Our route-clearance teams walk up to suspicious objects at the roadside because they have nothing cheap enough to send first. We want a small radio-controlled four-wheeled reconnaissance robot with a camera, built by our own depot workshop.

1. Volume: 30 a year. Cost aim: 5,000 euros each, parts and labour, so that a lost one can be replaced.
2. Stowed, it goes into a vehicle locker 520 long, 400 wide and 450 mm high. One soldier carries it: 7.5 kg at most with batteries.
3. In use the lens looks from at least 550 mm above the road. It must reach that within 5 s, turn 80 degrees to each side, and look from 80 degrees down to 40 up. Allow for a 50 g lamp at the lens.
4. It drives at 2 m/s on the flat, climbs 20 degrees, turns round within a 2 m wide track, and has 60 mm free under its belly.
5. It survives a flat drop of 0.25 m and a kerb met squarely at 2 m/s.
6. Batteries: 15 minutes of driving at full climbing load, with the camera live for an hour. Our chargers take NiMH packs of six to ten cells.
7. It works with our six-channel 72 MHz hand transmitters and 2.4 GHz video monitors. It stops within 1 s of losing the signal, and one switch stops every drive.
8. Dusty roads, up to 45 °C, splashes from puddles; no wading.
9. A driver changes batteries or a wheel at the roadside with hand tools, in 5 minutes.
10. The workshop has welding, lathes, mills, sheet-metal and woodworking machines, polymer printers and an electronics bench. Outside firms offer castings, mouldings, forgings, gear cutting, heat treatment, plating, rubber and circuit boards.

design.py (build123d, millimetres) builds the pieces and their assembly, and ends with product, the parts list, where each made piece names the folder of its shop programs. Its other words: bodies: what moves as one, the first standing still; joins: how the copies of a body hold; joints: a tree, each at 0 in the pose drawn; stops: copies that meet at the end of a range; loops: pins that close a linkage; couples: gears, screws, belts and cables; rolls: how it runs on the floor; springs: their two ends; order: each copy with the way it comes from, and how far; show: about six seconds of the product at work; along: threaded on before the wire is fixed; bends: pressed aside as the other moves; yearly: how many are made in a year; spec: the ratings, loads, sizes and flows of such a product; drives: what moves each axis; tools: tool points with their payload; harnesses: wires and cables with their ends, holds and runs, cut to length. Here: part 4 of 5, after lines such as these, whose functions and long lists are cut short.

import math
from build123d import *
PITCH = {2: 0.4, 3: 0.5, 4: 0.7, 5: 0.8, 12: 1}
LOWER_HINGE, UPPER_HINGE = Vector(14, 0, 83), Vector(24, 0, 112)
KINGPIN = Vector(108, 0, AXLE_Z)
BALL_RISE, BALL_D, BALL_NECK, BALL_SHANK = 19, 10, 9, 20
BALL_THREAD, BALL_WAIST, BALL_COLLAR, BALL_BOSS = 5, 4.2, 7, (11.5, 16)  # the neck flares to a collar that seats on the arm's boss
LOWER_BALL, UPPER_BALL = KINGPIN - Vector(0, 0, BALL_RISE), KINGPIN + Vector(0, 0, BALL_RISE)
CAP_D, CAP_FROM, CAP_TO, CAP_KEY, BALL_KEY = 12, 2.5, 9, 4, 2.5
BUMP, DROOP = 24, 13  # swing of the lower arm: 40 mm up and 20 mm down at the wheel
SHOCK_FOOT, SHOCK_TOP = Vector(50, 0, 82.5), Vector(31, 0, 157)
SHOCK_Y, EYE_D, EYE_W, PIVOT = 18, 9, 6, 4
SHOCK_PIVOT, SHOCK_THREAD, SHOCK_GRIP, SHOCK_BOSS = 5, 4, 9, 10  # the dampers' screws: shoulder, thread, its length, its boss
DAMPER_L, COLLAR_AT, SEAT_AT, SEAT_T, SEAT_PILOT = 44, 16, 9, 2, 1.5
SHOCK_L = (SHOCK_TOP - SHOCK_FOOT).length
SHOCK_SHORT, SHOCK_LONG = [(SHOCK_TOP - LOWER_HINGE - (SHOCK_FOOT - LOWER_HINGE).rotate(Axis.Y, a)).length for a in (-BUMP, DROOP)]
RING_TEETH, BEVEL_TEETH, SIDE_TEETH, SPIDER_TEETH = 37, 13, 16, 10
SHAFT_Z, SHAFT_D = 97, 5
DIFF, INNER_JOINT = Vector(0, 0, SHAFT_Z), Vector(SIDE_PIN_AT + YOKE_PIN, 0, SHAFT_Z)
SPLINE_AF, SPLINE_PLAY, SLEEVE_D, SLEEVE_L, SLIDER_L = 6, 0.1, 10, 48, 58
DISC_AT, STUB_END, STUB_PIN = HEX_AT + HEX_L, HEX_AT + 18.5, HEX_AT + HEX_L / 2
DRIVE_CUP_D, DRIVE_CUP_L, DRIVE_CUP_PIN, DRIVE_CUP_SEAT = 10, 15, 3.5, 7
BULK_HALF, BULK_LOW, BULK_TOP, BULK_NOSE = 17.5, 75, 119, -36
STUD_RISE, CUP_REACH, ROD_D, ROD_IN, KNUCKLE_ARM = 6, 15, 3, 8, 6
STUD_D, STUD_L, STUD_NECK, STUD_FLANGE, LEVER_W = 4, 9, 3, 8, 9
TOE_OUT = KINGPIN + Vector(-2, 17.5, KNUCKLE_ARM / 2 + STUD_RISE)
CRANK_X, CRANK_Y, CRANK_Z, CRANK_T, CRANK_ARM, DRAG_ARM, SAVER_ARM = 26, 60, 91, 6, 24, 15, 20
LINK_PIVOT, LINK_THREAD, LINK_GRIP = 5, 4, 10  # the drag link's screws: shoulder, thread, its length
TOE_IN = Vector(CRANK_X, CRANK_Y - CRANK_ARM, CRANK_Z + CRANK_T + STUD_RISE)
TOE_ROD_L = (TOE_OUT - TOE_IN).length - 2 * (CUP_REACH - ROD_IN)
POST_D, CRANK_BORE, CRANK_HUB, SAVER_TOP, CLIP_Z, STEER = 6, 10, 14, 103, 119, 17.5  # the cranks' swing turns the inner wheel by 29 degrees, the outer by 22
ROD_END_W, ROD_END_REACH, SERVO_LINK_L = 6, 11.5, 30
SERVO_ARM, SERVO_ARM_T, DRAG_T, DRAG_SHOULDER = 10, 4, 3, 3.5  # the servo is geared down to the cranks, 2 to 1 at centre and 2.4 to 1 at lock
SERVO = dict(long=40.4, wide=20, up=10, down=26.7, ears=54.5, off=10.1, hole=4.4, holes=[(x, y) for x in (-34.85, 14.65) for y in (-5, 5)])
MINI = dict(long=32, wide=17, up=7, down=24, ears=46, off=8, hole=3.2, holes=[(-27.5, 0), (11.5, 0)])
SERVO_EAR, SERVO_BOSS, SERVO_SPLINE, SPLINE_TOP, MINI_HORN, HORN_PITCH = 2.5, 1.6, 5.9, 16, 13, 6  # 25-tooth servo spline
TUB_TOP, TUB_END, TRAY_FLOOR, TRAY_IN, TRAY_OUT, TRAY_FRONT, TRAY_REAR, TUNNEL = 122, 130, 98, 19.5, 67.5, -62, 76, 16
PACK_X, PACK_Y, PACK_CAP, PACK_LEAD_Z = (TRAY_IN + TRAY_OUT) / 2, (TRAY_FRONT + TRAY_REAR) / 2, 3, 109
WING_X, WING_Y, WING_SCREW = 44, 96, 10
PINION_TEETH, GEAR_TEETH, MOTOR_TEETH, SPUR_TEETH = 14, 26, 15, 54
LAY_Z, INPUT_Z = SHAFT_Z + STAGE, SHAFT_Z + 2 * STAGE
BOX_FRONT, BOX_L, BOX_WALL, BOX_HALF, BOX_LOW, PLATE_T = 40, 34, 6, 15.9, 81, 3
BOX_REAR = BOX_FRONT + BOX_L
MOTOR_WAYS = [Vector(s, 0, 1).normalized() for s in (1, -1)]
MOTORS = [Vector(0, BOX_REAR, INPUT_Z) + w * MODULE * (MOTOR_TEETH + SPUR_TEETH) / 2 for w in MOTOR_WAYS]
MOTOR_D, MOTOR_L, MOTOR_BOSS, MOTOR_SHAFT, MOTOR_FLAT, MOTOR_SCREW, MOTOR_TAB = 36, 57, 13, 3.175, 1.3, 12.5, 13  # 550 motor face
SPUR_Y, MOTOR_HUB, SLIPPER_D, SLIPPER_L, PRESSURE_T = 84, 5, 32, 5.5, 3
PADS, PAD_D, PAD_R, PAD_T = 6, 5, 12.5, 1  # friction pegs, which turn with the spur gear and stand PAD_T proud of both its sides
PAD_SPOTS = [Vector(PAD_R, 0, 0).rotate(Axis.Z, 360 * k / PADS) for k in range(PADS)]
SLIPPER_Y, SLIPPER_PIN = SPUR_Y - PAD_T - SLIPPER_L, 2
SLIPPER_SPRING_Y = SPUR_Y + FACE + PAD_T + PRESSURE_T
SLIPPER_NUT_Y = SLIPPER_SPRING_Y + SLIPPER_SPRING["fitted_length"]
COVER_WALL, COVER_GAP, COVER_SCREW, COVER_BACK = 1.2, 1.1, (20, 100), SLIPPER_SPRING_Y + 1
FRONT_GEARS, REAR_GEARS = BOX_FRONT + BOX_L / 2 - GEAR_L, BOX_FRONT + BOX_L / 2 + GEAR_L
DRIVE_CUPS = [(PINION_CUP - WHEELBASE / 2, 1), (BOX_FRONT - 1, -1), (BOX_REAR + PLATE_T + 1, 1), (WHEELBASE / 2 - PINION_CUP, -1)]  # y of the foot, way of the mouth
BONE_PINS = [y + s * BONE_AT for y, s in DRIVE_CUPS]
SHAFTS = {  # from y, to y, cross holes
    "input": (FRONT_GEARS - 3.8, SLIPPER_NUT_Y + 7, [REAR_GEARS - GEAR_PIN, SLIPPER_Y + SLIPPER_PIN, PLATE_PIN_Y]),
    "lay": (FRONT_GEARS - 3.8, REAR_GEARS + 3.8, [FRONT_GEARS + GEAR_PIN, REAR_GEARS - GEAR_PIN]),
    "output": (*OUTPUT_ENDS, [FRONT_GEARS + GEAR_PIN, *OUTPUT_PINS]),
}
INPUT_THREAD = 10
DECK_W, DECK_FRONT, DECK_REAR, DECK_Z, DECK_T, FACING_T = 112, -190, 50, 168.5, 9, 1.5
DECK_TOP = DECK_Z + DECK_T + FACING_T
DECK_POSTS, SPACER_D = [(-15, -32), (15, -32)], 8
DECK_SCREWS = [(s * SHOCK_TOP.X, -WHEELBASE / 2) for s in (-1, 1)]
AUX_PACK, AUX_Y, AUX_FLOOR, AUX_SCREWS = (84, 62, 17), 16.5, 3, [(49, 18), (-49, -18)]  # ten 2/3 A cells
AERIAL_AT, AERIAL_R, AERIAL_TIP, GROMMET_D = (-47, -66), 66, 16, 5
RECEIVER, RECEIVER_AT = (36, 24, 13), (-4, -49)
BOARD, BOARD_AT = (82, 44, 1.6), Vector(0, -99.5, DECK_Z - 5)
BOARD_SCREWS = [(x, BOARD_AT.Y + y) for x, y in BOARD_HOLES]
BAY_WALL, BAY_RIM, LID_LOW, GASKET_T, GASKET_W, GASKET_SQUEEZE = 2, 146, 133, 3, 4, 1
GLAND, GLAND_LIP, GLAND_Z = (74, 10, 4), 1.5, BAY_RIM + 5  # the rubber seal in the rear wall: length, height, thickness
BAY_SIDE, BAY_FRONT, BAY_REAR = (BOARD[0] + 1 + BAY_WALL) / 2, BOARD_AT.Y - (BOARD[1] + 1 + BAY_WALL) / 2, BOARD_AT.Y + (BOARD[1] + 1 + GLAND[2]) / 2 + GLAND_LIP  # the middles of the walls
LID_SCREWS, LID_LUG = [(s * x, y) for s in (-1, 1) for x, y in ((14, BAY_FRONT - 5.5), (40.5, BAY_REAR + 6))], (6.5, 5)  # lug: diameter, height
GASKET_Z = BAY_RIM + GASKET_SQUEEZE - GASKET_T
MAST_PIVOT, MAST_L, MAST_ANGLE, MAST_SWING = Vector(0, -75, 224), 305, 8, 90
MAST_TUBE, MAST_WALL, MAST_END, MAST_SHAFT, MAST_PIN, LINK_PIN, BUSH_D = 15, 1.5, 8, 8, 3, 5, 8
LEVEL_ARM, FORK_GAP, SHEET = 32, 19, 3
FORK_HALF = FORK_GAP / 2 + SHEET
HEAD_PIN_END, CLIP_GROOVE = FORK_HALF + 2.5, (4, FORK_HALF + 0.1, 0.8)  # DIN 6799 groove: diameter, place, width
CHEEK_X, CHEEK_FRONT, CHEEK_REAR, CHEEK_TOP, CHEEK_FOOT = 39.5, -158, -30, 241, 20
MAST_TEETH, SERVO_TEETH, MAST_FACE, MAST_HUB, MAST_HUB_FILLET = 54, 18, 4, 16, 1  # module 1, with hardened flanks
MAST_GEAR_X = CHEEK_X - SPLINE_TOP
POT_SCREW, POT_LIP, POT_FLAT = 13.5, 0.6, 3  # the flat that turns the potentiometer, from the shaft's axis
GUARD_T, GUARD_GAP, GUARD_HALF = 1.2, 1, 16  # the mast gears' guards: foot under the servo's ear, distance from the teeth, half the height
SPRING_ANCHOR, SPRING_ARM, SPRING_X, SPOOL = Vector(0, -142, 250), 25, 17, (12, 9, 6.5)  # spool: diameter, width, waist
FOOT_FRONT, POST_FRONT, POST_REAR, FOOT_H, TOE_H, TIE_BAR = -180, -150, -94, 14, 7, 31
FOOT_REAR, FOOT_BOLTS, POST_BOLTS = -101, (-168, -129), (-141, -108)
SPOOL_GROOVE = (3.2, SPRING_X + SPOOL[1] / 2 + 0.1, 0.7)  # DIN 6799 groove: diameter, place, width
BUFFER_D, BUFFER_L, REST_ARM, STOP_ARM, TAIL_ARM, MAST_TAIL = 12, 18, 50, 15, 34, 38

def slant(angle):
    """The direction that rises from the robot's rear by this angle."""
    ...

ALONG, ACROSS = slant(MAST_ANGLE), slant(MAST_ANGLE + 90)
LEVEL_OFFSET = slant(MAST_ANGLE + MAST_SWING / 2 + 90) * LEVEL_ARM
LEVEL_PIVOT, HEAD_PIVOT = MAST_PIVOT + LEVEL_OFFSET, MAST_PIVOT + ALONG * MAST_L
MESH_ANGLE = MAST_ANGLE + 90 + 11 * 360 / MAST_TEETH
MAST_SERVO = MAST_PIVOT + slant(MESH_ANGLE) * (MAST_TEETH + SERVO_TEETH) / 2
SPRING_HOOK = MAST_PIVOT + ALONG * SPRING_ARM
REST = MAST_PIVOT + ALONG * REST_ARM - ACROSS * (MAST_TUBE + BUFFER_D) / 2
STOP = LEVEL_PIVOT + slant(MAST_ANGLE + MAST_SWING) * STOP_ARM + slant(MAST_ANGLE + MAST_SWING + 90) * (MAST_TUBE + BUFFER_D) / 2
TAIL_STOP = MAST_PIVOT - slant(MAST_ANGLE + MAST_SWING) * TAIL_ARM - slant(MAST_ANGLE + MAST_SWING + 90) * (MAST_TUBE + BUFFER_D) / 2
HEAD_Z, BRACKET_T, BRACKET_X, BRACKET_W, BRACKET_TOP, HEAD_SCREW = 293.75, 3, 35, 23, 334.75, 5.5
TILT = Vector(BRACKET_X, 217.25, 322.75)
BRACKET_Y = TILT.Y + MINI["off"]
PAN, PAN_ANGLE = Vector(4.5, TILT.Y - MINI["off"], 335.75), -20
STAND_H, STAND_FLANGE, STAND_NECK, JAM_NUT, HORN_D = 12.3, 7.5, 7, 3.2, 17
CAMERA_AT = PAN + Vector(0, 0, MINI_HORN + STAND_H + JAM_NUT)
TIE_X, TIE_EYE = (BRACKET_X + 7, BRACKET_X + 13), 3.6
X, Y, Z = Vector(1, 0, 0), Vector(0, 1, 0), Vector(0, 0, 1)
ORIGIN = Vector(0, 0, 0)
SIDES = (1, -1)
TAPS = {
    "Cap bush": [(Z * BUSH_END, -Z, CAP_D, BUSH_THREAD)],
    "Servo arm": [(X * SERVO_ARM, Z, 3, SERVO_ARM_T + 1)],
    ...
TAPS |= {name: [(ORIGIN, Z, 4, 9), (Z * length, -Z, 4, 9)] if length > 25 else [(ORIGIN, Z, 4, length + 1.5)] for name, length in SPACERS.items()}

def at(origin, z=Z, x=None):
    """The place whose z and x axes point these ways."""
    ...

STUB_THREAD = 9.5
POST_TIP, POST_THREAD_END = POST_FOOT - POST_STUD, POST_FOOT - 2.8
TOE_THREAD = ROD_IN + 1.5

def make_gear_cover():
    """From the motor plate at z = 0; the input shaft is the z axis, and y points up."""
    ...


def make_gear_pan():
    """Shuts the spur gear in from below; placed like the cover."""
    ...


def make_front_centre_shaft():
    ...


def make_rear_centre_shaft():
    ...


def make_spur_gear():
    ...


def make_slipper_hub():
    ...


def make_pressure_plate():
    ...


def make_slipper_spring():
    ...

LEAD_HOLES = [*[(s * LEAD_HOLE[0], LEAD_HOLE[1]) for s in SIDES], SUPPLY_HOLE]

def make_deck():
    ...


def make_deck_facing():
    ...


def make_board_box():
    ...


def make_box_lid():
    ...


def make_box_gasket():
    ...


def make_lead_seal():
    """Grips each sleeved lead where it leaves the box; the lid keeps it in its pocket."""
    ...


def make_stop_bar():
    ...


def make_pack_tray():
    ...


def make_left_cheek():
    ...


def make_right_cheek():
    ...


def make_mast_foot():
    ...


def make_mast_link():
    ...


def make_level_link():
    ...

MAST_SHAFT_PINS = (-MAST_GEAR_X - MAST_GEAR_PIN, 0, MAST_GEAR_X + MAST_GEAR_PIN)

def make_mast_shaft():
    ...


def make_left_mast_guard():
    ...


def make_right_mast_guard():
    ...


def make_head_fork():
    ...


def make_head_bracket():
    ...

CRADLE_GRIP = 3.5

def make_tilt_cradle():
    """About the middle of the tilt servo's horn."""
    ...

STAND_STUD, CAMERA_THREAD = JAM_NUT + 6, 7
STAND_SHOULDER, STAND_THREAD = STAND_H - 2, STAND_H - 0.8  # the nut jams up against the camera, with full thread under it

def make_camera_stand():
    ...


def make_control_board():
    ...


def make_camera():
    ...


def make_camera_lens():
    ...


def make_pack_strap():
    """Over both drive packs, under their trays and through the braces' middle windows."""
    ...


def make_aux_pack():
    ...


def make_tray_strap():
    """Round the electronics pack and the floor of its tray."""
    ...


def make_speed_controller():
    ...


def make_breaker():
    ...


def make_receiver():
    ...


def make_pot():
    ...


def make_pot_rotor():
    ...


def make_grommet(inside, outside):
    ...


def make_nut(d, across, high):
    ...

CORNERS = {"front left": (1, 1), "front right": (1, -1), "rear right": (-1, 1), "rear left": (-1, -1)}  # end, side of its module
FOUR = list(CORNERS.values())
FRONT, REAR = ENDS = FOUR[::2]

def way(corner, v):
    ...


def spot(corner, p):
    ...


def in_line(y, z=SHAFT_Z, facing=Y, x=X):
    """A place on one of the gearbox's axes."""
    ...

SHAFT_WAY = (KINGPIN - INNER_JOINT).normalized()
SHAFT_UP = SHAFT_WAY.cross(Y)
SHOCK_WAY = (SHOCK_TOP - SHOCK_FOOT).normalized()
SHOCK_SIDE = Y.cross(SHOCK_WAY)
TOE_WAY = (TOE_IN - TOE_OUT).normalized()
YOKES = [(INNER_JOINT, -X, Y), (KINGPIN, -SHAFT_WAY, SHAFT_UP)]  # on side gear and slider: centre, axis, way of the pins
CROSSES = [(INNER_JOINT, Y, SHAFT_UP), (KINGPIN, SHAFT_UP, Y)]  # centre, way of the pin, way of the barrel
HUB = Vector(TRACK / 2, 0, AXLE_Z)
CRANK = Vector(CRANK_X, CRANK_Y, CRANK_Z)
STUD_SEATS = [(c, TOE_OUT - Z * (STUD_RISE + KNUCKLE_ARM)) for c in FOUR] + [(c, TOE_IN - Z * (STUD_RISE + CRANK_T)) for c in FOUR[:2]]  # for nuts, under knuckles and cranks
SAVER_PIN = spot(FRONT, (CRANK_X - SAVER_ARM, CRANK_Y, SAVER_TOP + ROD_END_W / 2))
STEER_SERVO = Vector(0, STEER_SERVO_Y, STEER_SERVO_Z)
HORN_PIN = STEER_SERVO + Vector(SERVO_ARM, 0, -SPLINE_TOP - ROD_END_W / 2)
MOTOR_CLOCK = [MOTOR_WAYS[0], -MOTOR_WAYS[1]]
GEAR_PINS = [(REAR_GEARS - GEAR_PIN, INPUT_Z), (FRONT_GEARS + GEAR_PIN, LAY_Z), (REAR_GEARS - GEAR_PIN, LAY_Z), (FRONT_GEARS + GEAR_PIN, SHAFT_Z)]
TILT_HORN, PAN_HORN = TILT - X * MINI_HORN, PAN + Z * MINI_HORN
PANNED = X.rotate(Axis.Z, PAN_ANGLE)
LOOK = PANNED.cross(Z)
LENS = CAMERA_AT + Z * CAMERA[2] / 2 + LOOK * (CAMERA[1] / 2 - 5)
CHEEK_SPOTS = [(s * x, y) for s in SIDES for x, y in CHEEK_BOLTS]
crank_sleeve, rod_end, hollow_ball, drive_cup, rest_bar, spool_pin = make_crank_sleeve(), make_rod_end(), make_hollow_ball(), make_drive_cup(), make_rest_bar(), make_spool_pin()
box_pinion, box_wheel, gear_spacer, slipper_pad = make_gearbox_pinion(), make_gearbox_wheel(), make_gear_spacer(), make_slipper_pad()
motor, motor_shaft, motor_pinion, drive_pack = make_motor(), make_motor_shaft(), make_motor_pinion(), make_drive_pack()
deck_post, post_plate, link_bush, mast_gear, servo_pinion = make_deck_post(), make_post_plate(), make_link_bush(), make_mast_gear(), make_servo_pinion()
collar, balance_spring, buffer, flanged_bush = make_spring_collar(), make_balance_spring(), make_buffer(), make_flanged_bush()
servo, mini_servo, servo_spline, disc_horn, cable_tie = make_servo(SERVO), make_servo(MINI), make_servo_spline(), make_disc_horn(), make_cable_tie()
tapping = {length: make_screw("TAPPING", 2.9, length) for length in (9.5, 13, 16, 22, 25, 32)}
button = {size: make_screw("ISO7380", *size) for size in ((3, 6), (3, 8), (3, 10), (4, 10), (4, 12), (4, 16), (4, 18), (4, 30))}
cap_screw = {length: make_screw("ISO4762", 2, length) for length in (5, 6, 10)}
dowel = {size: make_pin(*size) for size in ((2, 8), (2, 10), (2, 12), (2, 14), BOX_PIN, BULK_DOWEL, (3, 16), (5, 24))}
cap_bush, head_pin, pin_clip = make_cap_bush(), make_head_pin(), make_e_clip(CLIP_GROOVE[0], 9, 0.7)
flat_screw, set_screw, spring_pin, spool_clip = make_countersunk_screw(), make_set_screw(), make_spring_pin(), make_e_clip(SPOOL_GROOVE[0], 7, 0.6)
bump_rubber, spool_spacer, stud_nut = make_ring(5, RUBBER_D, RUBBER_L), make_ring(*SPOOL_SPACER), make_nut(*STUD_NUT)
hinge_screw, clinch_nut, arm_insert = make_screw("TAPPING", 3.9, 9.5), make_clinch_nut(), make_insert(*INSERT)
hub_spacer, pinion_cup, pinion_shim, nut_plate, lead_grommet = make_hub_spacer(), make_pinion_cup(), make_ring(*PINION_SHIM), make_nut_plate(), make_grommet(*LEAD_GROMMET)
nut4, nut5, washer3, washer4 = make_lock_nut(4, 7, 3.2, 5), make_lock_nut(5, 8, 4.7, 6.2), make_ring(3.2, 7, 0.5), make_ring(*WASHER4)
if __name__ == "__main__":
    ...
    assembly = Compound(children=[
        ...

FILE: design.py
        *[place * gear_spacer for place in (in_line(FRONT_GEARS, INPUT_Z), in_line(REAR_GEARS, facing=-Y))],  # Gear spacer
        *[at((0, y, z - 4)) * dowel[2, 8] for y, z in GEAR_PINS],  # Gear pin
        *[in_line(y, facing=Y * s) * drive_cup for y, s in DRIVE_CUPS[1:3]],  # Drive cup
        *[in_line(y, facing=Y * s) * pinion_cup for y, s in DRIVE_CUPS[::3]],  # Pinion cup
        *[at((0, y + s * DRIVE_CUP_PIN, SHAFT_Z - DRIVE_CUP_D / 2)) * spring_pin for y, s in DRIVE_CUPS],  # Cup pin
        in_line(BONE_PINS[0]) * make_front_centre_shaft(),  # Front centre shaft-1
        in_line(BONE_PINS[2]) * make_rear_centre_shaft(),  # Rear centre shaft-1
        *[at((-DRIVE_CUP_D / 2, y, SHAFT_Z), X) * dowel[2, 10] for y in BONE_PINS],  # Shaft pin
        in_line(SLIPPER_Y, INPUT_Z) * make_slipper_hub(),  # Slipper hub-1
        *[at((0, y, INPUT_Z - 6)) * dowel[2, 12] for y in SHAFTS["input"][2][1:]],  # Slipper pin
        *[in_line(SPUR_Y - PAD_T, INPUT_Z, Y, MOTOR_WAYS[0]) * Pos(p) * slipper_pad for p in PAD_SPOTS],  # Slipper pad
        in_line(SPUR_Y, INPUT_Z, Y, MOTOR_WAYS[0]) * make_spur_gear(),  # Spur gear-1
        in_line(SLIPPER_SPRING_Y - PRESSURE_T, INPUT_Z) * make_pressure_plate(),  # Pressure plate-1
        in_line(SLIPPER_SPRING_Y, INPUT_Z) * make_slipper_spring(),  # Slipper spring-1
        in_line(SLIPPER_NUT_Y, INPUT_Z) * nut5,  # Slipper nut-1
        *[at(m, Y, w.cross(Y)) * motor for m, w in zip(MOTORS, MOTOR_WAYS)],  # Motor
        *[at(m, Y, x) * motor_shaft for m, x in zip(MOTORS, MOTOR_CLOCK)],  # Motor shaft
        *[at((m.X, SPUR_Y - MOTOR_HUB, m.Z), Y, x) * motor_pinion for m, x in zip(MOTORS, MOTOR_CLOCK)],  # Motor pinion
        *[at(Vector(m.X, SPUR_Y - MOTOR_HUB / 2, m.Z) + x.cross(Y) * (MOTOR_FLAT + 4), x.cross(Y)) * set_screw for m, x in zip(MOTORS, MOTOR_CLOCK)],  # Pinion set screw
        *[at(m + Y * PLATE_T + w.cross(Y) * s * MOTOR_SCREW, Y) * button[3, 6] for m, w in zip(MOTORS, MOTOR_WAYS) for s in SIDES],  # Motor screw
        in_line(BOX_REAR + PLATE_T, INPUT_Z, x=-X) * make_gear_cover(),  # Gear cover-1
        in_line(BOX_REAR + PLATE_T, INPUT_Z, x=-X) * make_gear_pan(),  # Gear pan-1
        *[at((s * COVER_SCREW[0], COVER_SCREW[1], TUB_TOP + 2)) * tapping[13] for s in SIDES],  # Cover screw

        *[at((s * PACK_X, PACK_Y, TRAY_FLOOR), Z, X) * drive_pack for s in SIDES],  # Drive pack
        at(ORIGIN, Z, X) * make_pack_strap(),  # Pack strap-1
        at((WING_X, WING_Y, TUB_TOP), Z, X) * make_speed_controller(),  # Speed controller-1
        at((-WING_X, WING_Y, TUB_TOP), Z, X) * make_breaker(),  # Main switch-1
        *[at((a * WING_X + b * WING_SCREW, WING_Y, BULK_TOP), -Z) * button[3, 8] for a in SIDES for b in SIDES],  # Unit screw

        at(Z * DECK_Z, Z, X) * make_deck(),  # Deck-1
        at(Z * (DECK_Z + DECK_T), Z, X) * make_deck_facing(),  # Deck facing-1
        at(ORIGIN, Z, X) * make_board_box(),  # Board box-1
        at(BOARD_AT, -Z, X) * make_control_board(),  # Control board-1
        *[at((x, y, BOARD_AT.Z - BOARD[2]), -Z) * tapping[13] for x, y in BOARD_SCREWS],  # Board screw
        at((0, BAY_REAR + GLAND[2] / 2, GLAND_Z), -Y, X) * make_lead_seal(),  # Lead seal-1
        at(Z * GASKET_Z, Z, X) * make_box_gasket(),  # Box gasket-1
        at(ORIGIN, Z, X) * make_box_lid(),  # Box lid-1
        *[at((x, y, BAY_RIM - LID_LUG[1]), -Z) * tapping[13] for x, y in LID_SCREWS],  # Lid screw
        at((*AERIAL_AT, DECK_TOP)) * make_grommet(1.6, GROMMET_D),  # Aerial grommet-1
        *[at((x, y, DECK_TOP)) * lead_grommet for x, y in LEAD_HOLES],  # Lead grommet
        *[at((x, y, TUB_TOP)) * deck_post for x, y in DECK_POSTS],  # Deck post
        *[at((x, y, BULK_TOP), -Z) * button[4, 10] for x, y in DECK_POSTS],  # Lower post screw
        *[at((x, y, DECK_TOP)) * button[4, 16] for x, y in DECK_POSTS],  # Upper post screw
        *[at((x, y, DECK_TOP + SHEET)) * tapping[22] for x, y in DECK_SCREWS],  # Deck screw
        at((*RECEIVER_AT, DECK_Z), -Z, X) * make_receiver(),  # Receiver-1
        at((0, AUX_Y, DECK_TOP + AUX_FLOOR), Z, X) * make_aux_pack(),  # Electronics pack-1
        at((0, AUX_Y, DECK_TOP), Z, X) * make_pack_tray(),  # Pack tray-1
        at((0, AUX_Y, DECK_TOP), Z, X) * make_tray_strap(),  # Tray strap-1
        *[at((x, AUX_Y + y, DECK_TOP + 2)) * tapping[9.5] for x, y in AUX_SCREWS],  # Tray screw

        at((CHEEK_X, MAST_PIVOT.Y, DECK_TOP), Z, X) * make_left_cheek(),  # Left cheek-1
        at((-CHEEK_X, MAST_PIVOT.Y, DECK_TOP), Z, X) * make_right_cheek(),  # Right cheek-1
        *[at((x, y, DECK_Z - 0.8), -Z) * button[4, 18] for x, y in CHEEK_SPOTS],  # Cheek bolt
        *[at((x, y, DECK_Z), -Z) * washer4 for x, y in CHEEK_SPOTS + [(0, y) for y in FOOT_BOLTS]],  # Deck washer
        *[at((x, y, DECK_TOP + SHEET)) * clinch_nut for x, y in CHEEK_SPOTS],  # Cheek nut
        at((0, POST_FRONT, DECK_TOP), Z, X) * make_mast_foot(),  # Mast foot-1
        *[at((0, y, DECK_Z - 0.8), -Z) * button[4, 16] for y in FOOT_BOLTS],  # Foot screw
        *[at((x, POST_FRONT, DECK_TOP), X, Y) * post_plate for x in (FORK_GAP / 2, -FORK_HALF)],  # Post plate
        *[at((FORK_HALF, y, DECK_TOP + FOOT_H / 2), X) * button[4, 30] for y in POST_BOLTS],  # Plate bolt
        *[at((-FORK_HALF, y, DECK_TOP + FOOT_H / 2), -X, Y) * nut4 for y in POST_BOLTS],  # Plate nut
        *[at(p - X * CHEEK_X, X) * rest_bar for p in (REST, TAIL_STOP)],  # Rest bar
        at(STOP - X * FORK_GAP / 2, X) * make_stop_bar(),  # Stop bar-1
        *[at(p - X * BUFFER_L / 2, X) * buffer for p in (REST, STOP, TAIL_STOP)],  # Buffer
        *[at(p + X * s * x, X * s) * button[4, 10] for p, x in ((REST, CHEEK_X + SHEET), (STOP, FORK_HALF), (TAIL_STOP, CHEEK_X + SHEET)) for s in SIDES],  # Bar screw
        *[at(MAST_PIVOT + X * s * CHEEK_X, X * s) * flanged_bush for s in SIDES],  # Mast bush
        at(MAST_PIVOT, X, ACROSS) * make_mast_shaft(),  # Mast shaft-1
        at(MAST_PIVOT, ALONG, X) * make_mast_link(),  # Mast link-1
        *[at(MAST_PIVOT + X * s * MAST_GEAR_X, X * s, ACROSS) * mast_gear for s in SIDES],  # Mast gear
        *[at(MAST_PIVOT + X * x - ACROSS * 8, ACROSS) * dowel[3, 16] for x in MAST_SHAFT_PINS],  # Mast pin
        at(MAST_SERVO + X * CHEEK_X, -X, Y) * servo,  # Left mast servo-1
        at(MAST_SERVO - X * CHEEK_X, X, Y) * servo,  # Right mast servo-1
        *[at(MAST_SERVO + X * s * CHEEK_X, -X * s, slant(MESH_ANGLE + 90)) * servo_spline for s in SIDES],  # Mast servo output
        *[at(MAST_SERVO + X * s * (MAST_GEAR_X + MAST_FACE), -X * s, slant(MESH_ANGLE + 90)) * servo_pinion for s in SIDES],  # Servo pinion
        *[at(MAST_SERVO + X * s * MAST_GEAR_X, -X * s) * washer3 for s in SIDES],  # Pinion washer
        *[at(MAST_SERVO + X * s * (MAST_GEAR_X - 0.5), -X * s) * button[3, 6] for s in SIDES],  # Pinion screw
        at(MAST_SERVO, Z, X) * make_left_mast_guard(),  # Left mast guard-1
        at(MAST_SERVO, Z, X) * make_right_mast_guard(),  # Right mast guard-1
        *[at(MAST_SERVO + Vector(s * (CHEEK_X - SERVO_EAR - under), a), -X * s, Y) * nut_plate for s in SIDES for (a, _), under in zip(SERVO["holes"][::2], (0, GUARD_T))],  # Nut plate
        *[at(MAST_SERVO + Vector(s * (CHEEK_X + SHEET), a, b), X * s) * button[3, 10] for s in SIDES for a, b in SERVO["holes"]],  # Mast servo screw
        at(MAST_PIVOT + X * (CHEEK_X + SHEET), X, slant(45)) * make_pot(),  # Mast potentiometer-1
        at(MAST_PIVOT + X * (CHEEK_X + SHEET + POT_LIP + 0.05), X, ACROSS) * make_pot_rotor(),  # Potentiometer rotor-1
        *[at(MAST_PIVOT + X * (CHEEK_X + SHEET + 2) + slant(45) * s * POT_SCREW, X) * cap_screw[5] for s in SIDES],  # Potentiometer screw
        at(LEVEL_PIVOT, ALONG, X) * make_level_link(),  # Level link-1
        *[at(p + X * s * MAST_TUBE / 2, X * s) * link_bush for p in (LEVEL_PIVOT, HEAD_PIVOT + LEVEL_OFFSET, HEAD_PIVOT) for s in SIDES],  # Link bush
        at(LEVEL_PIVOT - X * 12, X) * dowel[5, 24],  # Link pin-1
        *[at(p, X) * head_pin for p in (HEAD_PIVOT + LEVEL_OFFSET, HEAD_PIVOT)],  # Head pin
        *[at(p + X * s * CLIP_GROOVE[1], X * s, Y) * pin_clip for p in (HEAD_PIVOT + LEVEL_OFFSET, HEAD_PIVOT) for s in SIDES],  # Pin clip
        *[at(p, X) * spool_pin for p in (SPRING_ANCHOR, SPRING_HOOK)],  # Spool pin
        *[at(p + X * s * SPOOL_GROOVE[1], X * s, -Z) * spool_clip for p in (SPRING_ANCHOR, SPRING_HOOK) for s in SIDES],  # Spool clip
        *[at(SPRING_HOOK + X * s * MAST_TUBE / 2, X * s) * spool_spacer for s in SIDES],  # Spool spacer
        *[at(p + X * s * SPRING_X, -X * s * inner) * collar for p in (SPRING_ANCHOR, SPRING_HOOK) for s in SIDES for inner in SIDES],  # Spring collar
        *[at(SPRING_ANCHOR + X * s * SPRING_X, SPRING_HOOK - SPRING_ANCHOR, X) * balance_spring for s in SIDES],  # Balance spring

        at(HEAD_PIVOT, Z, X) * make_head_fork(),  # Head fork-1
        at((0, BRACKET_Y, HEAD_Z), Z, X) * make_head_bracket(),  # Head bracket-1
        *[at((0, BRACKET_Y + s * HEAD_SCREW, HEAD_Z + BRACKET_T)) * tapping[9.5] for s in SIDES],  # Bracket screw
        *[place * mini_servo for place in (at(TILT, -X, -Y), at(PAN, Z, -Y))],  # Head servo
        at(TILT, -X, Y) * disc_horn,  # Tilt horn-1
        at(PAN, Z, PANNED) * disc_horn,  # Pan horn-1
        *[at(TILT - Vector(SERVO_EAR, a), -X) * button[3, 6] for a, b in MINI["holes"]],  # Tilt servo screw
        *[at(PAN + Vector(0, -a, SERVO_EAR)) * tapping[9.5] for a, b in MINI["holes"]],  # Pan servo screw
        *[at((x, BRACKET_Y, TILT.Z), X, Y) * cable_tie for x in TIE_X],  # Cable tie
        at(TILT_HORN, Z, X) * make_tilt_cradle(),  # Tilt cradle-1
        *[at(TILT_HORN + Vector(-CRADLE_GRIP, s * HORN_PITCH), -X) * cap_screw[6] for s in SIDES],  # Cradle screw
        at(PAN_HORN, Z, PANNED) * make_camera_stand(),  # Camera stand-1
        *[at(PAN_HORN + Z * STAND_FLANGE + PANNED * s * HORN_PITCH) * cap_screw[10] for s in SIDES],  # Stand screw
        at(PAN_HORN + Z * STAND_H, Z, PANNED) * make_nut(4, 7, JAM_NUT),  # Camera nut-1
        at(CAMERA_AT, Z, PANNED) * make_camera(),  # Camera-1
        at(LENS, LOOK) * make_camera_lens(),  # Camera lens-1
    ])


# ---------------------------------------------------------------- pieces
def thread(male, d, start, end, pitch=None):
    return {"male": male, "d": d, "pitch": pitch or PITCH[d], "from": Vector(start), "to": Vector(end)}


def made(material, finish, *names):
    return {name: {"folder": name.lower().replace(" ", "_"), "material": material, "finish": finish,
                   "threads": [thread(False, d, p, p + w * depth) for p, w, d, depth in TAPS.get(name, [])] + [thread(True, d, Z * a, Z * b) for d, a, b in SCREWED.get(name, [])]}
            for name in names}


def standard(size, *names, **more):
    return {name: {"bought": size, **more} for name in names}


def unit(what, material, finish, grams, *threads):
    return {"bought": what, "material": material, "finish": finish, "grams": grams, "threads": list(threads)}


def hard_pins(d, length, *names):
    return {name: unit(f"hardened dowel pin {d} m6 x {length}, steel, ISO 8734", "hardened steel, 60 HRC", "ground steel", round(0.0062 * d ** 2 * length, 2)) for name in names}

INPUT_L = SHAFTS["input"][1] - SHAFTS["input"][0]
SCREWED = {  # outside threads: size, from the tip, to
    "Stub axle": [(5, STUB_END, STUB_END - STUB_THREAD)],
    "Pivot ball": [(BALL_THREAD, -BALL_SHANK, -BALL_NECK)],
    "Ball cap": [(CAP_D, CAP_FROM, CAP_TO)],
    "Toe rod": [(ROD_D, 0, TOE_THREAD), (ROD_D, TOE_ROD_L, TOE_ROD_L - TOE_THREAD)],
    "Crank post": [(4, POST_TIP, POST_THREAD_END)],
    "Input shaft": [(5, INPUT_L, INPUT_L - INPUT_THREAD)],
    "Camera stand": [(4, STAND_H + STAND_STUD, STAND_THREAD)],
}
DAMPER = "oil-filled shock absorber for model trucks, 62 to 84 between the 5 mm eyes, with bump rubber"
BALL_JOINT = "ball joint with a flanged M4 x 9 stud of class 10.9 and an M3 cup, 6 mm ball"
ROD_END = "short M3 rod end for model cars, with a 6 mm hollow ball"
MOTOR = "brushed DC motor 550, 14.4 V, 16000 rpm, 0.035 N m at 5 A"
STEERING_SERVO = "hobby servo standard 55 g, metal gears, 6 V, 1.3 N m"
MAST_DRIVE = "continuous-rotation hobby servo 40 x 20, metal gears, 6 V, 1.8 N m, 25-tooth spline"
HEAD_SERVO = "hobby servo mini 31 g, metal gears, 6 V, 0.45 N m, with disc horn"
POT = "hollow-shaft potentiometer 5 k, for an 8 mm D-shaft of 7 over the flat"
WIRELESS_CAMERA = "colour camera with 2.4 GHz video transmitter and aerial, 12 V 2 W, M12 x 0.5 lens"
BEARINGS = {"Wheel": ("688-2RS 8 x 16 x 5", 3.8), "Pinion": ("696-2RS 6 x 15 x 5", 3.8), "Gearbox": ("MR115-2RS 5 x 11 x 4", 1.5), "Diff": ("688-2RS 8 x 16 x 5", 3.8)}

# The 42CrMo4 is bought as quenched and tempered bar.
PIECES = {
    **made("PA12", "black plastic", "Tub", "Bulkhead A", "Bulkhead B", "Shock tower", "Skid", "Centre skid", "Bumper mount", "Rim", "Lower arm", "Upper arm",
           "Knuckle", "Spring seat", "Bellcrank", "Saver arm", "Board box", "Box lid", "Gearbox front", "Gearbox rear", "Gear cover", "Gear pan", "Pack tray", "Head fork", "Tilt cradle",
           "Left mast guard", "Right mast guard"),
    **made("PA12", "white plastic", "Bumper"),
    **made("rubber EPDM", "black rubber", "Buffer", "Lead seal"),
    **made("foam", "black foam", "Box gasket"),
    **made("plywood", "plywood", "Deck"),
    **made("FR4", "green plastic", "Control board"),
    **made("phenolic laminate", "#6b4a2b plastic", "Slipper pad"),
    **made("acetal (POM)", "black plastic", "Spur gear", "Link bush", "Spring collar"),
    **made("brass C360", "brass", "Ball cap", "Cap bush", "Crank sleeve"),
    **made("aluminium 7075-T6", "black anodised", "Yoke", "Shaft sleeve"),
    **made("aluminium 5052-H32", "aluminium", "Servo arm", "Motor plate", "Left cheek", "Right cheek", "Post plate", "Head bracket"),
    **made("aluminium 6061-T6", "aluminium", "Wheel hex", "Hub spacer", "Gear spacer", "Deck post", "Stop bar", "Mast foot", "Mast link", "Level link", "Camera stand"),
    **made("aluminium 6061-T6", "black anodised", "Toe bar"),
    **made("steel DC01", "#5a4640 paint", "Deck facing"),
    **made("mild steel S235", "blackened steel", "Pressure plate"),
    **made("free-cutting steel 11SMnPb30", "blackened steel", "Slipper hub"),
    **made("steel C45", "blackened steel", "Diff cup"),
    **made("steel C45", "zinc steel", "Mast gear"),
    **made("stainless steel 303", "stainless steel", "Toe rod", "Crank post", "Motor pinion", "Head pin", "Spool pin"),
    **made("stainless steel 420", "stainless steel", "Servo pinion", "Lower hinge pin", "Upper hinge pin"),
    **made("stainless steel 304", "stainless steel", "Brace", "Steering bridge", "Drag link", "Nut plate"),
    **made("alloy steel 42CrMo4", "steel", "Input shaft", "Layshaft", "Output shaft", "Gearbox pinion", "Gearbox wheel"),
    **made("alloy steel 42CrMo4", "blackened steel", "Shaft slider", "Joint block", "Joint barrel", "Drive cup", "Pinion cup", "Front centre shaft", "Rear centre shaft", "Mast shaft", "Rest bar"),
    **made("alloy steel 42CrMo4", "zinc steel", "Stub axle"),
    **made("alloy steel 42CrMo4", "nickel", "Pivot ball"),
    **made("spring steel", "black paint", "Shock spring", "Saver spring", "Slipper spring"),

    **standard("TAPPING 2.9x9.5", "Brace screw", "Nose screw", "Skid screw", "Bumper screw", "Steering servo screw", "Tray screw", "Bracket screw", "Pan servo screw",
               finish="blackened steel"),
    **standard("TAPPING 2.9x13", "Mount screw", "Cover screw", "Saver screw", "Board screw", "Lid screw", finish="blackened steel"),
    **standard("TAPPING 2.9x16", "Tower screw", finish="blackened steel"),
    **standard("TAPPING 2.9x22", "Deck screw"),
    **standard("TAPPING 2.9x25", "Bulkhead screw", finish="blackened steel"),
    **standard("TAPPING 2.9x32", "Gearbox screw"),
    **standard("ISO4762 M2x5", "Potentiometer screw"),
    **standard("ISO4762 M2x6", "Ring screw", "Cradle screw"),
    **standard("ISO4762 M2x10", "Stand screw"),
    **standard("ISO7380 M3x6", "Motor screw", "Pinion screw", "Arm screw", "Tilt servo screw"),
    **standard("ISO7380 M3x8", "Crank screw", "Unit screw"),
    **standard("ISO7380 M3x10", "Arm pivot", "Mast servo screw"),
    **standard("ROD M3x30", "Servo link"),
    **standard("TAPPING 3.9x9.5", "Hinge screw", "Tower centre screw"),
    **standard("INSERT M5x10", "Arm insert"),
    **standard("CLINCH M4", "Cheek nut"),
    **standard("ISO7380 M4x10", "Lower post screw", "Bar screw"),
    **standard("ISO7380 M4x12", "Bridge screw"),
    **standard("ISO7380 M4x16", "Upper post screw", "Foot screw", "Toe bar screw"),
    **standard("ISO7380 M4x18", "Cheek bolt"),
    **standard("ISO7380 M4x30", "Plate bolt"),
    **standard("ISO4026 M3x4", "Pinion set screw"),
    **standard("ISO4035 M4", "Stud nut"),
    **standard("ISO4032 M4", "Camera nut", finish="blackened steel"),
    **standard("ISO10511 M4", "Plate nut", "Post nut"),
    **standard("ISO7040 M5", "Wheel nut", "Slipper nut"),
    **standard("ISO7089 M3", "Pinion washer", "Arm washer", "Crank washer"),
    **standard("ISO7089 M4", "Deck washer", "Stud washer"),
    **standard("DIN6799 3.2", "Spool clip"),
    **standard("DIN6799 4", "Pin clip"),
    **standard("DIN6799 8", "Saver clip"),
    **standard("ORING 6x1", "Diff seal"),
    **hard_pins(2, 8, "Gear pin"),
    **hard_pins(2, 10, "Shaft pin"),
    **hard_pins(2, 12, "Slipper pin"),
    **hard_pins(2, 14, "Yoke pin", "Long joint pin", "Hex pin"),
    **hard_pins(2.5, 24, "Spider pin", "Gearbox dowel"),
    **hard_pins(3, 16, "Mast pin"),
    **standard("ISO2338 3x10", "Bulkhead dowel"),
    **standard("ISO2338 5x24", "Link pin"),

    **{f"{name} bearing {ring}": unit(f"ball bearing {size}", "bearing steel", "steel", round(grams * share, 1))
       for name, (size, grams) in BEARINGS.items() for ring, share in (("inner", 0.3), ("outer", 0.7))},
    "Shock screw": unit("pivot screw for plastics, 4 x 15 with a 5 x 6 shoulder", "steel", "zinc steel", 2.6, thread(True, SHOCK_THREAD, ORIGIN, -Z * SHOCK_GRIP, -1.4)),
    "Link screw": unit("pivot screw for plastics, 4 x 13.5 with a 5 x 3.5 shoulder", "steel", "zinc steel", 2.3, thread(True, LINK_THREAD, ORIGIN, -Z * LINK_GRIP, -1.4)),
    "Cup pin": unit("coiled spring pin 2 x 10, heavy duty, ISO 8748", "spring steel", "blackened steel", 0.2),
    "Saver shim": unit("shim washer 10.2 x 22 x 1", "steel", "zinc steel", 2.3),
    "Pinion shim": unit("shim washer 6 x 8 x 0.3, from a set of 0.1 to 0.5", "steel", "steel", 0.05),
    "Spool spacer": unit("nylon spacer 4.2 x 8 x 5", "PA6", "black plastic", 0.2),
    "Side screw": unit("countersunk screw for plastics 2.9 x 13", "steel", "zinc steel", 0.8, thread(True, 2.9, -Z * 2, -Z * 13, -1.3)),
    "Tyre": unit("chevron tyre 150 x 87 for 3.2 inch model truck wheels", "rubber NR", "#3c3c42 rubber", 190),
    "Foam insert": unit("foam insert for 150 mm model truck tyres", "foam", "grey foam", 25),
    "Ring gear": unit("ring gear of Traxxas set 5379X: bevel, 37 teeth, with an 8 mm journal", "hardened steel", "blackened steel", 30),
    "Bevel pinion": unit("pinion gear of Traxxas set 5379X: bevel, 13 teeth, on a 6 mm shaft", "hardened steel", "blackened steel", 9.5),
    "Side gear": unit("output gear of Traxxas differential gear set 5382X: bevel, on a 6 mm shaft", "hardened steel", "blackened steel", 5.7),
    "Spider gear": unit("spider gear of Traxxas differential gear set 5382X: bevel", "hardened steel", "blackened steel", 0.7),
    "Damper body": unit(DAMPER, "PA6-GF30", "black plastic", 10),
    "Damper rod": unit(DAMPER, "steel", "blackened steel", 4),
    "Bump rubber": unit(DAMPER, "rubber NBR", "black rubber", 0.5),
    "Ball stud": unit(BALL_JOINT, "steel", "zinc steel", 2.3, thread(True, STUD_D, -Z * STUD_RISE, -Z * (STUD_RISE + STUD_L))),
    "Ball cup": unit(BALL_JOINT, "PA6", "black plastic", 0.4, thread(False, ROD_D, X * CUP_REACH, X * (CUP_REACH - ROD_IN - 0.6))),
    "Rod end": unit(ROD_END, "PA6", "black plastic", 0.3, thread(False, ROD_D, X * ROD_END_REACH, X * 4.5)),
    "Rod end ball": unit(ROD_END, "steel", "zinc steel", 0.6),
    "Motor": unit(MOTOR, "steel", "blackened steel", 215, *[thread(False, 3, X * s * MOTOR_SCREW, (s * MOTOR_SCREW, 0, -4)) for s in SIDES]),
    "Motor shaft": unit(MOTOR, "steel", "steel", 3),
    "Steering servo": unit(STEERING_SERVO, "PA6-GF30", "black plastic", 54),
    "Steering servo output": unit(STEERING_SERVO, "brass", "brass", 1.2, thread(False, 3, Z * SPLINE_TOP, Z * (SPLINE_TOP - 7))),
    "Left mast servo": unit(MAST_DRIVE, "PA6-GF30", "#24509a plastic", 58.8),
    "Right mast servo": unit(MAST_DRIVE, "PA6-GF30", "#22381e plastic", 58.8),
    "Mast servo output": unit(MAST_DRIVE, "brass", "brass", 1.2, thread(False, 3, Z * SPLINE_TOP, Z * (SPLINE_TOP - 7))),
    "Head servo": unit(HEAD_SERVO, "PA6-GF30", "black plastic", 30),
    **{name: unit(HEAD_SERVO, "aluminium", finish, 3, *[thread(False, 2, (s * HORN_PITCH, 0, MINI_HORN), (s * HORN_PITCH, 0, MINI_HORN - 3)) for s in SIDES])
       for name, finish in (("Tilt horn", "black anodised"), ("Pan horn", "aluminium"))},
    "Mast potentiometer": unit(POT, "PBT-GF30", "black plastic", 4),
    "Potentiometer rotor": unit(POT, "acetal (POM)", "white plastic", 0.5),
    "Mast bush": unit("flanged plain bearing 8 x 10 x 4, polymer", "acetal (POM)", "dark grey plastic", 0.3),
    "Balance spring": unit("extension spring 0.9 x 8.4, 56 free, 0.3 N/mm, with loops", "stainless spring steel 301", "stainless steel", 5.5),
    "Pack strap": {**unit("hook-and-loop strap 10 x 400", "PA6", "black plastic", 3), "flexible": True},
    "Tray strap": {**unit("hook-and-loop strap 10 x 250", "PA6", "black plastic", 2), "flexible": True},
    "Cable tie": {**unit("cable tie 2.5 x 150", "PA6", "white plastic", 0.3), "flexible": True},
    "Aerial grommet": unit("rubber sleeve grommet 1.5 x 5 x 10.5", "rubber EPDM", "black rubber", 0.4),
    "Lead grommet": unit("rubber sleeve grommet 5 x 8 x 10.5", "rubber EPDM", "black rubber", 0.6),
    "Camera": unit(WIRELESS_CAMERA, "aluminium", "light grey paint", 32, thread(False, 4, Z * 1.5, Z * CAMERA_THREAD)),
    "Camera lens": unit(WIRELESS_CAMERA, "glass", "black plastic", 3),
    "Drive pack": unit("NiMH battery pack 7.2 V 4.2 Ah, six sub-C cells, with leads out of one end to an XT60 plug", "PVC", "black plastic", 410),
    "Electronics pack": unit("NiMH battery pack 12 V 1.5 Ah, ten 2/3 A cells, with leads out of one end to an XT30 plug", "PVC", "black plastic", 235),
    "Speed controller": unit("reversing speed controller for two brushed motors, 14.4 V 30 A, with brake, stop on signal loss and a servo supply of 6 V 3 A", "ABS", "dark grey plastic", 85,
                             *[thread(False, 3, X * s * WING_SCREW, (s * WING_SCREW, 0, 6)) for s in SIDES]),
    "Main switch": unit("two-pole rocker switch with thermal circuit breaker (fuse), 32 V 12 A", "PBT-GF30", "black plastic", 22, *[thread(False, 3, X * s * WING_SCREW, (s * WING_SCREW, 0, 6)) for s in SIDES]),
    "Receiver": unit("radio control receiver, 6 channels, 72 MHz, pulse-train output, 5 V, with foam tape", "ABS", "black plastic", 18),
}


# ---------------------------------------------------------------- bodies, joints and order
# Every metal thread without a lock nut is set with threadlocker; that is not listed among the joins
BODIES, JOINS, JOINTS, LOOPS, COUPLES, STOPS, SPRINGS, BENDS = {"frame": []}, [], [], [], [], [], [], []


def copies(name, *numbers):
    return [f"{name}-{n}" for n in numbers]


def first(name, count):
    return copies(name, *range(1, count + 1))


def share(k):
    """Names the copies of the k-th of several like groups: one copy, or its count of them."""
    return lambda name, count=0: copies(name, *range(k * count + 1, (k + 1) * count + 1)) if count else f"{name}-{k + 1}"


def joint(name, kind, parent, point, axis, members, **more):
    BODIES[name] = members
    JOINTS.append({"name": name, "type": kind, "on": parent, "moves": name, "at": Vector(point), "axis": axis, **more})


def loop(a, b, point, axis, **more):
    LOOPS.append({"between": [a, b], "at": point, "axis": axis, **more})


def geared(follows, drive, ratio, *between):
    COUPLES.append({"follows": follows, "drive": drive, "ratio": ratio, "between": between})


def join(how, host, *others):
    JOINS.extend([other, host, how] for other in others)


def put(names, source=None, travel=40, **more):
    return {"put": [names] if isinstance(names, str) else list(names), **({"from": source, "travel": travel} if source else {}), **more}


def group(name, *steps):
    return {"group": name, "steps": list(steps)}


def corner(k):
    """One wheel's suspension and half shaft. Gives the steps that build them onto the bulkhead, fit the toe link, and fit the wheel."""
    (name, c), n = list(CORNERS.items())[k], share(k)
    p, w = lambda point: spot(c, point), lambda v: way(c, v)
    yokes, yoke_pins, blocks, long_pins, barrels = n("Yoke", 2), n("Yoke pin", 2), n("Joint block", 2), n("Long joint pin", 2), n("Joint barrel", 2)
    balls, studs, cups, inner, outer = n("Pivot ball", 2), n("Ball stud", 2), n("Ball cup", 2), n("Wheel bearing inner", 2), n("Wheel bearing outer", 2)
    arm, up, inserts = f"{name} suspension", w(X).cross(Z), n("Arm insert", 2)
    knuckle_nut, crank_nut = [[f"Stud {piece}-{j + 1}" for piece in ("washer", "nut") if j < len(STUD_SEATS)] for j in (k, k + 4)]

    joint(arm, "hinge", "frame", p(LOWER_HINGE), up, [n("Lower arm"), inserts[0], balls[0], *n("Shock screw", 4)[1::2]], range=[-DROOP, BUMP], lifted=True)
    joint(f"{name} upper arm", "hinge", "frame", p(UPPER_HINGE), up, [n("Upper arm"), inserts[1], balls[1]])
    joint(f"{name} knuckle", "ball", arm, p(LOWER_BALL), Z, [n("Knuckle"), *n("Ball cap", 2), *n("Cap bush", 2), *outer, studs[0], *knuckle_nut])
    loop(f"{name} upper arm", f"{name} knuckle", p(UPPER_BALL), Z, type="ball")
    joint(f"{name} toe link", "ball", f"{name} knuckle", p(TOE_OUT), w(TOE_WAY), [n("Toe rod"), *cups])
    loop(f"{name} toe link", f"{name} crank" if c[0] > 0 else "frame", p(TOE_IN), Z, type="ball")
    joint(f"{name} wheel", "hinge", f"{name} knuckle", p(HUB), X,
          [*map(n, ("Stub axle", "Hub spacer", "Wheel hex", "Hex pin", "Rim", "Foam insert", "Tyre", "Wheel nut")), *inner])
    joint(f"{name} side gear", "hinge", f"{name.split()[0]} axle", p(DIFF), X, [n("Side gear"), yokes[0], yoke_pins[0]])
    for j, (which, parent) in enumerate((("inner", "side gear"), ("outer", "wheel"))):
        joint(f"{name} {which} cross", "hinge", f"{name} {parent}", p(CROSSES[j][0]), Y, [blocks[j], long_pins[j], barrels[j]])
        join("press", blocks[j], long_pins[j])
    joint(f"{name} sleeve", "hinge", f"{name} inner cross", p(INNER_JOINT), w(SHAFT_UP), [n("Shaft sleeve")])
    joint(f"{name} slider", "hinge", f"{name} outer cross", p(KINGPIN), w(SHAFT_UP), [n("Shaft slider"), yokes[1], yoke_pins[1]])
    for guide in (INNER_JOINT + SHAFT_WAY * (SLEEVE_L - 2), KINGPIN - SHAFT_WAY * (SLIDER_L - 2)):
        loop(f"{name} sleeve", f"{name} slider", p(guide), Y, type="slot", along=w(SHAFT_WAY))
    for pair in zip(yokes, yoke_pins):
        join("press", *pair)
    join("press", n("Stub axle"), n("Hex pin"), *inner)
    join("press", n("Knuckle"), *outer)  # the first against its shoulder, the second until it meets the spacer
    join("press", n("Lower arm"), inserts[0])  # the knurled inserts are melted in
    join("press", n("Upper arm"), inserts[1])
    join("glue", n("Knuckle"), *n("Cap bush", 2))
    join("glue", n("Rim"), n("Tyre"))

    halves = [[put(n(half)), put(blocks[j], w(mouth), 15), put(barrels[j], w(CROSSES[j][2]), 15), put(yokes[j], w(YOKES[j][1]), 15), put(long_pins[j], w(CROSSES[j][1]), 15)]
              for j, (half, mouth) in enumerate((("Shaft sleeve", -SHAFT_WAY), ("Stub axle", -X)))]
    build = [group(f"{name} inner shaft", *halves[0]), put(f"@{name} inner shaft", w(X), 30), put(yoke_pins[0], w(-Y), 45),
              put(n("Lower arm"), path=[w(X * 12), -Z * 40]), put(n("Upper arm"), path=[w(Vector(12, 0, 3)), w(X * 60)]), put(inserts, w(X), 25),
              put([n("Lower hinge pin"), n("Upper hinge pin")], w(-Y), 75), put(n("Hinge screw", 2), w(-Y), 25),
              group(f"{name} outer shaft", *halves[1], put(n("Shaft slider"), w(-SHAFT_WAY), 15), put(yoke_pins[1], w(SHAFT_UP), 15)),
              group(f"{name} hub", put(n("Knuckle")), put(n("Cap bush", 2), w(X)), put([inner[0], outer[0]], w(-X), 25), put(n("Hub spacer"), w(X), 25), put([inner[1], outer[1]], w(X), 10),
                    put(f"@{name} outer shaft", w(-X), 60), put(n("Wheel hex"), w(X), 25), put(n("Hex pin"), w(-Y), 15)),
              put(f"@{name} hub", w(SHAFT_WAY), 70), put(balls, w(X), 35), put(n("Ball cap", 2), w(X), 15)]
    for j, s in enumerate(SIDES):
        m, shock, side = share(2 * k + j), f"{name} damper {j + 1}", Y * s * SHOCK_Y
        joint(shock, "hinge", "frame", p(SHOCK_TOP + side), Y, [m("Damper body")])
        joint(f"{shock} rod", "slide", shock, p(SHOCK_TOP + side - SHOCK_WAY * DAMPER_L), w(SHOCK_WAY), [m("Damper rod"), m("Bump rubber"), m("Spring seat"), m("Shock spring")], range=[SHOCK_L - SHOCK_LONG, SHOCK_L - SHOCK_SHORT])
        loop(f"{shock} rod", arm, p(SHOCK_FOOT + side), Y)
        SPRINGS.append({"copy": m("Shock spring"), "from": [f"{shock} rod", p(SHOCK_FOOT + side + SHOCK_WAY * (SEAT_AT + SEAT_T))], "to": [shock, p(SHOCK_TOP + side - SHOCK_WAY * COLLAR_AT)]})
        BENDS.append([m("Bump rubber"), m("Damper body")])
        lift = w(SHOCK_WAY * (SHOCK_SHORT - DAMPER_L - SEAT_AT + 0.5))
        build += [group(shock, put(map(m, ("Damper body", "Damper rod", "Bump rubber"))), put(m("Shock spring"), w(-SHOCK_WAY), 70),
                        put(m("Spring seat"), path=[lift, w(-SHOCK_SIDE * 20)], aside={m("Bump rubber"): lift})),
                  put(f"@{shock}", w(Y * s), 45), put(m("Shock screw", 2), w(Y * s), 20)]
    STOPS.extend({"joint": arm, "at": angle, "between": [n("Damper rod", 2)[0], n("Damper body", 2)[0]]} for angle in (-DROOP, BUMP))

    link = [*[group(f"{name} ball joint {j + 1}", put([cups[j], studs[j]])) for j in range(2)],
            group(f"{name} toe link", put(n("Toe rod")), put(f"@{name} ball joint 1", w(-TOE_WAY), 12), put(f"@{name} ball joint 2", w(TOE_WAY), 12)),
            put(f"@{name} toe link", path=[Z * (STUD_L + KNUCKLE_ARM / 2 + 0.5), w(X * 130)]),
            *[put(piece, -Z, 10) for piece in knuckle_nut], *[put(piece, path=[-Z * 3.2, w(X * 30)]) for piece in crank_nut]]
    wheel = [group(f"{name} tyre", put(n("Tyre")), put(n("Foam insert"), w(X), 80), put(n("Rim"), w(X), 85)), put(f"@{name} tyre", w(X), 75), put(n("Wheel nut"), w(X), 35)]
    return build, link, wheel


def end_module(k, corners):
    """A bulkhead with its differential, tower, bumper and both corners."""
    name, c, n = ("front", "rear")[k], ENDS[k], share(k)
    w = lambda v: way(c, v)
    near, far = list(CORNERS)[2 * k:2 * k + 2]
    sides, spiders, seals = n("Side gear", 2), n("Spider gear", 2), n("Diff seal", 2)
    diff, pinion = [list(zip(n(f"{kind} bearing inner", 2), n(f"{kind} bearing outer", 2))) for kind in ("Diff", "Pinion")]
    for j, s in enumerate(SIDES):
        joint(f"{name} spider {j + 1}", "hinge", f"{name} axle", spot(c, DIFF), Z * s, [spiders[j]])
        geared(f"{name} spider {j + 1}", f"{near} side gear", -c[0] * SIDE_TEETH / SPIDER_TEETH, spiders[j], sides[0])
    geared(f"{far} side gear", f"{name} spider 1", c[0] * SPIDER_TEETH / SIDE_TEETH, sides[1], spiders[0])
    join("press", n("Diff cup"), n("Spider pin"), diff[0][0])
    join("press", n("Ring gear"), diff[1][0])
    join("press", n("Bulkhead B"), *n("Bulkhead dowel", 2))
    return [
        group(f"{name} ring", put(n("Ring gear")), put(seals[1], w(X), 10)),
        group(f"{name} differential", put(n("Diff cup")), put(seals[0], w(-X), 20), put(sides[0], w(-X)), put(spiders, w(-X), 20), put(n("Spider pin"), Z, 30), put(sides[1], w(-X), 15),
              put(f"@{name} ring", w(-X), 25), put(n("Ring screw", 4), w(-X), 20), put(diff[0], w(X), 20), put(diff[1], w(-X), 20)),
        group(f"{name} pinion", put(n("Bevel pinion")), put(n("Pinion shim"), w(Y), 30), put(pinion[0], w(Y), 30), put(pinion[1], w(Y), 30), put(n("Pinion cup"), w(Y), 15), put(n("Cup pin", 2)[k], Z, 15)),
        group(f"{name} bumper", put(n("Bumper mount")), put(n("Bumper"), w(-Y), 15), put(n("Bumper screw", 2), w(Y), 20)),
        group(f"{name} module", put(n("Bulkhead B")), put(n("Bulkhead dowel", 2), w(X), 10), put(f"@{name} differential", w(X)), put(f"@{name} pinion", w(X)), put(n("Bulkhead A"), w(X)),
              put(n("Bulkhead screw", 2), w(X), 30), put(n("Shock tower"), Z, 10), put(n("Tower screw", 4), Z, 20), put(n("Tower centre screw"), w(-Y), 15),
              put(n("Skid"), -Z, 15), put(n("Skid screw", 4), -Z, 15),
              *([put("Toe bar-1", w(Y), 30), put(first("Toe bar screw", 2), -Z, 25)] if k else []),
              *corners[2 * k][0], *corners[2 * k + 1][0], put(f"@{name} bumper", w(-Y), 20), put(n("Mount screw", 4), w(-Y), 30))]


CUPS = ["Pinion cup-1", *first("Drive cup", 2), "Pinion cup-2"]
joint("rear axle", "hinge", "frame", spot(REAR, DIFF), X, ["Diff cup-2", "Ring gear-2", "Spider pin-2", *share(1)("Ring screw", 4), *share(1)("Diff bearing inner", 2)])
joint("front axle", "hinge", "frame", spot(FRONT, DIFF), X, ["Diff cup-1", "Ring gear-1", "Spider pin-1", *first("Ring screw", 4), *first("Diff bearing inner", 2)])
# The dogbones slide and rock in their cups as the chassis flexes; here they are one body with them
joint("centre shaft", "hinge", "frame", (0, FRONT_GEARS, SHAFT_Z), Y, ["Output shaft-1", "Gearbox wheel-2", "Gear spacer-2", "Gear pin-4", "Front centre shaft-1", "Rear centre shaft-1",
      *first("Shaft pin", 4), *CUPS, *first("Cup pin", 4), *first("Bevel pinion", 2), *first("Pinion shim", 2), *first("Pinion bearing inner", 4), *copies("Gearbox bearing inner", 1, 4)])
joint("layshaft", "hinge", "frame", (0, FRONT_GEARS, LAY_Z), Y, ["Layshaft-1", "Gearbox pinion-2", "Gearbox wheel-1", *copies("Gear pin", 2, 3), *copies("Gearbox bearing inner", 2, 5)])
# On overload the spur gear slips between hub and plate; here it is one body with them
joint("input shaft", "hinge", "frame", (0, FRONT_GEARS, INPUT_Z), Y, ["Input shaft-1", "Gearbox pinion-1", "Gear spacer-1", "Gear pin-1", "Slipper hub-1", *first("Slipper pin", 2), *first("Slipper pad", PADS),
      "Spur gear-1", "Pressure plate-1", "Slipper spring-1", "Slipper nut-1", *copies("Gearbox bearing inner", 3, 6)])
geared("centre shaft", "rear axle", RING_TEETH / BEVEL_TEETH, "Bevel pinion-2", "Ring gear-2")
geared("front axle", "centre shaft", BEVEL_TEETH / RING_TEETH, "Ring gear-1", "Bevel pinion-1")
geared("layshaft", "centre shaft", -GEAR_TEETH / PINION_TEETH, "Gearbox pinion-2", "Gearbox wheel-2")
geared("input shaft", "layshaft", -GEAR_TEETH / PINION_TEETH, "Gearbox pinion-1", "Gearbox wheel-1")


def servo_angle(crank):
    """The steering servo's angle with the cranks turned by this one."""
    post, axis = spot(FRONT, (CRANK_X, CRANK_Y, SAVER_PIN.Z)), HORN_PIN - X * SERVO_ARM
    pin = post + (SAVER_PIN - post).rotate(Axis.Z, crank) - axis
    return math.degrees(math.atan2(pin.Y, pin.X) + math.acos((pin.length ** 2 + SERVO_ARM ** 2 - (SAVER_PIN - HORN_PIN).length ** 2) / (2 * pin.length * SERVO_ARM)))


SERVO_SWING = [round(servo_angle(s * STEER), 1) for s in SIDES]  # from stop to stop
joint("steering", "hinge", "frame", STEER_SERVO, Z, ["Steering servo output-1", "Servo arm-1", "Arm washer-1", "Arm screw-1", "Arm pivot-1", "Rod end ball-2"], range=SERVO_SWING)
# On a knock the saver arm rides up its cam; here it is one body with the crank
joint("front left crank", "hinge", "frame", spot(FOUR[0], CRANK), Z, ["Bellcrank-1", "Crank sleeve-1", "Ball stud-2", "Stud washer-5", "Stud nut-5", "Link screw-1",
      "Saver arm-1", "Saver spring-1", "Saver shim-1", "Saver clip-1", "Rod end ball-1", "Saver screw-1"])
joint("front right crank", "hinge", "frame", spot(FOUR[1], CRANK), Z, ["Bellcrank-2", "Crank sleeve-2", "Ball stud-4", "Stud washer-6", "Stud nut-6", "Link screw-2", "Saver shim-2", "Saver clip-2"])
joint("servo link", "ball", "steering", HORN_PIN, X, ["Servo link-1", *first("Rod end", 2)])
joint("drag link", "hinge", "front left crank", spot(FOUR[0], CRANK - Y * DRAG_ARM), Z, ["Drag link-1"])
loop("servo link", "front left crank", SAVER_PIN, Z, type="ball")
loop("drag link", "front right crank", spot(FOUR[1], CRANK - Y * DRAG_ARM), Z)
STOPS += [{"joint": "steering", "at": angle, "between": pair} for angle, pair in zip(SERVO_SWING, (["Bellcrank-2", "Bulkhead B-1"], ["Bellcrank-1", "Bulkhead A-1"]))]

joint("mast", "hinge", "frame", MAST_PIVOT, X, ["Mast shaft-1", "Mast link-1", *first("Mast gear", 2), *first("Mast pin", 3), "Potentiometer rotor-1", *copies("Link bush", 5, 6),
      "Spool pin-2", *first("Spool spacer", 2), *share(1)("Spring collar", 4), *share(1)("Spool clip", 2)], range=[0, MAST_SWING])
joint("level link", "hinge", "frame", LEVEL_PIVOT, X, ["Level link-1", *first("Link bush", 4)])
joint("head", "hinge", "mast", HEAD_PIVOT, X, ["Head fork-1", *first("Head pin", 2), *first("Pin clip", 4),
      "Head bracket-1", *first("Bracket screw", 2), "Head servo-1", *first("Tilt servo screw", 2), *first("Cable tie", 2)])
loop("level link", "head", HEAD_PIVOT + LEVEL_OFFSET, X)
joint("tilt", "hinge", "head", TILT, -X, ["Tilt horn-1", "Tilt cradle-1", *first("Cradle screw", 2), "Head servo-2", *first("Pan servo screw", 2)], range=[-90, 45])
joint("pan", "hinge", "tilt", PAN, Z, ["Pan horn-1", "Camera stand-1", *first("Stand screw", 2), "Camera nut-1", "Camera-1", "Camera lens-1"], range=[-90 - PAN_ANGLE, 90 - PAN_ANGLE])
STOPS += [{"joint": "mast", "at": angle, "between": [link, f"Buffer-{k}"]} for k, (angle, link) in enumerate(((0, "Mast link-1"), (MAST_SWING, "Level link-1"), (MAST_SWING, "Mast link-1")), 1)]

for k, s in enumerate(SIDES):
    n = share(k)
    joint(f"motor {k + 1}", "hinge", "frame", MOTORS[k], Y, [n("Motor shaft"), n("Motor pinion"), n("Pinion set screw")])
    geared(f"motor {k + 1}", "input shaft", -SPUR_TEETH / MOTOR_TEETH, n("Motor pinion"), "Spur gear-1")
    joint(f"mast servo {k + 1}", "hinge", "frame", MAST_SERVO + X * s * MAST_GEAR_X, X, [*map(n, ("Mast servo output", "Servo pinion", "Pinion washer", "Pinion screw"))])
    geared(f"mast servo {k + 1}", "mast", -MAST_TEETH / SERVO_TEETH, n("Servo pinion"), n("Mast gear"))
    SPRINGS.append({"copy": n("Balance spring"), "from": ["frame", SPRING_ANCHOR + X * s * SPRING_X], "to": ["mast", SPRING_HOOK + X * s * SPRING_X]})
    join("press", n("Post plate"), "Link pin-1")

join("press", "Gearbox front-1", *first("Gearbox dowel", 2), *copies("Gearbox bearing outer", 1, 2, 3))
join("press", "Gearbox rear-1", *copies("Gearbox bearing outer", 4, 5, 6))
join("press", "Output shaft-1", "Gear pin-4", *copies("Gearbox bearing inner", 1, 4))
join("press", "Layshaft-1", *copies("Gear pin", 2, 3), *copies("Gearbox bearing inner", 2, 5))
join("press", "Input shaft-1", "Gear pin-1", *first("Slipper pin", 2), *copies("Gearbox bearing inner", 3, 6))
join("press", "Front centre shaft-1", *copies("Shaft pin", 1, 2))
join("press", "Rear centre shaft-1", *copies("Shaft pin", 3, 4))
JOINS += [[pin, cup, "press"] for pin, cup in zip(first("Cup pin", 4), CUPS)]
join("press", "Spur gear-1", *first("Slipper pad", PADS))
join("glue", "Rest bar-1", "Buffer-1")
join("glue", "Rest bar-2", "Buffer-3")
join("press", "Left cheek-1", "Mast bush-1", *copies("Cheek nut", 1, 2))  # the nuts clinch themselves into the sheet
join("press", "Right cheek-1", "Mast bush-2", *copies("Cheek nut", 3, 4))
join("press", "Mast shaft-1", *first("Mast pin", 3))
join("press", "Mast link-1", "Spool pin-2", *copies("Link bush", 5, 6))
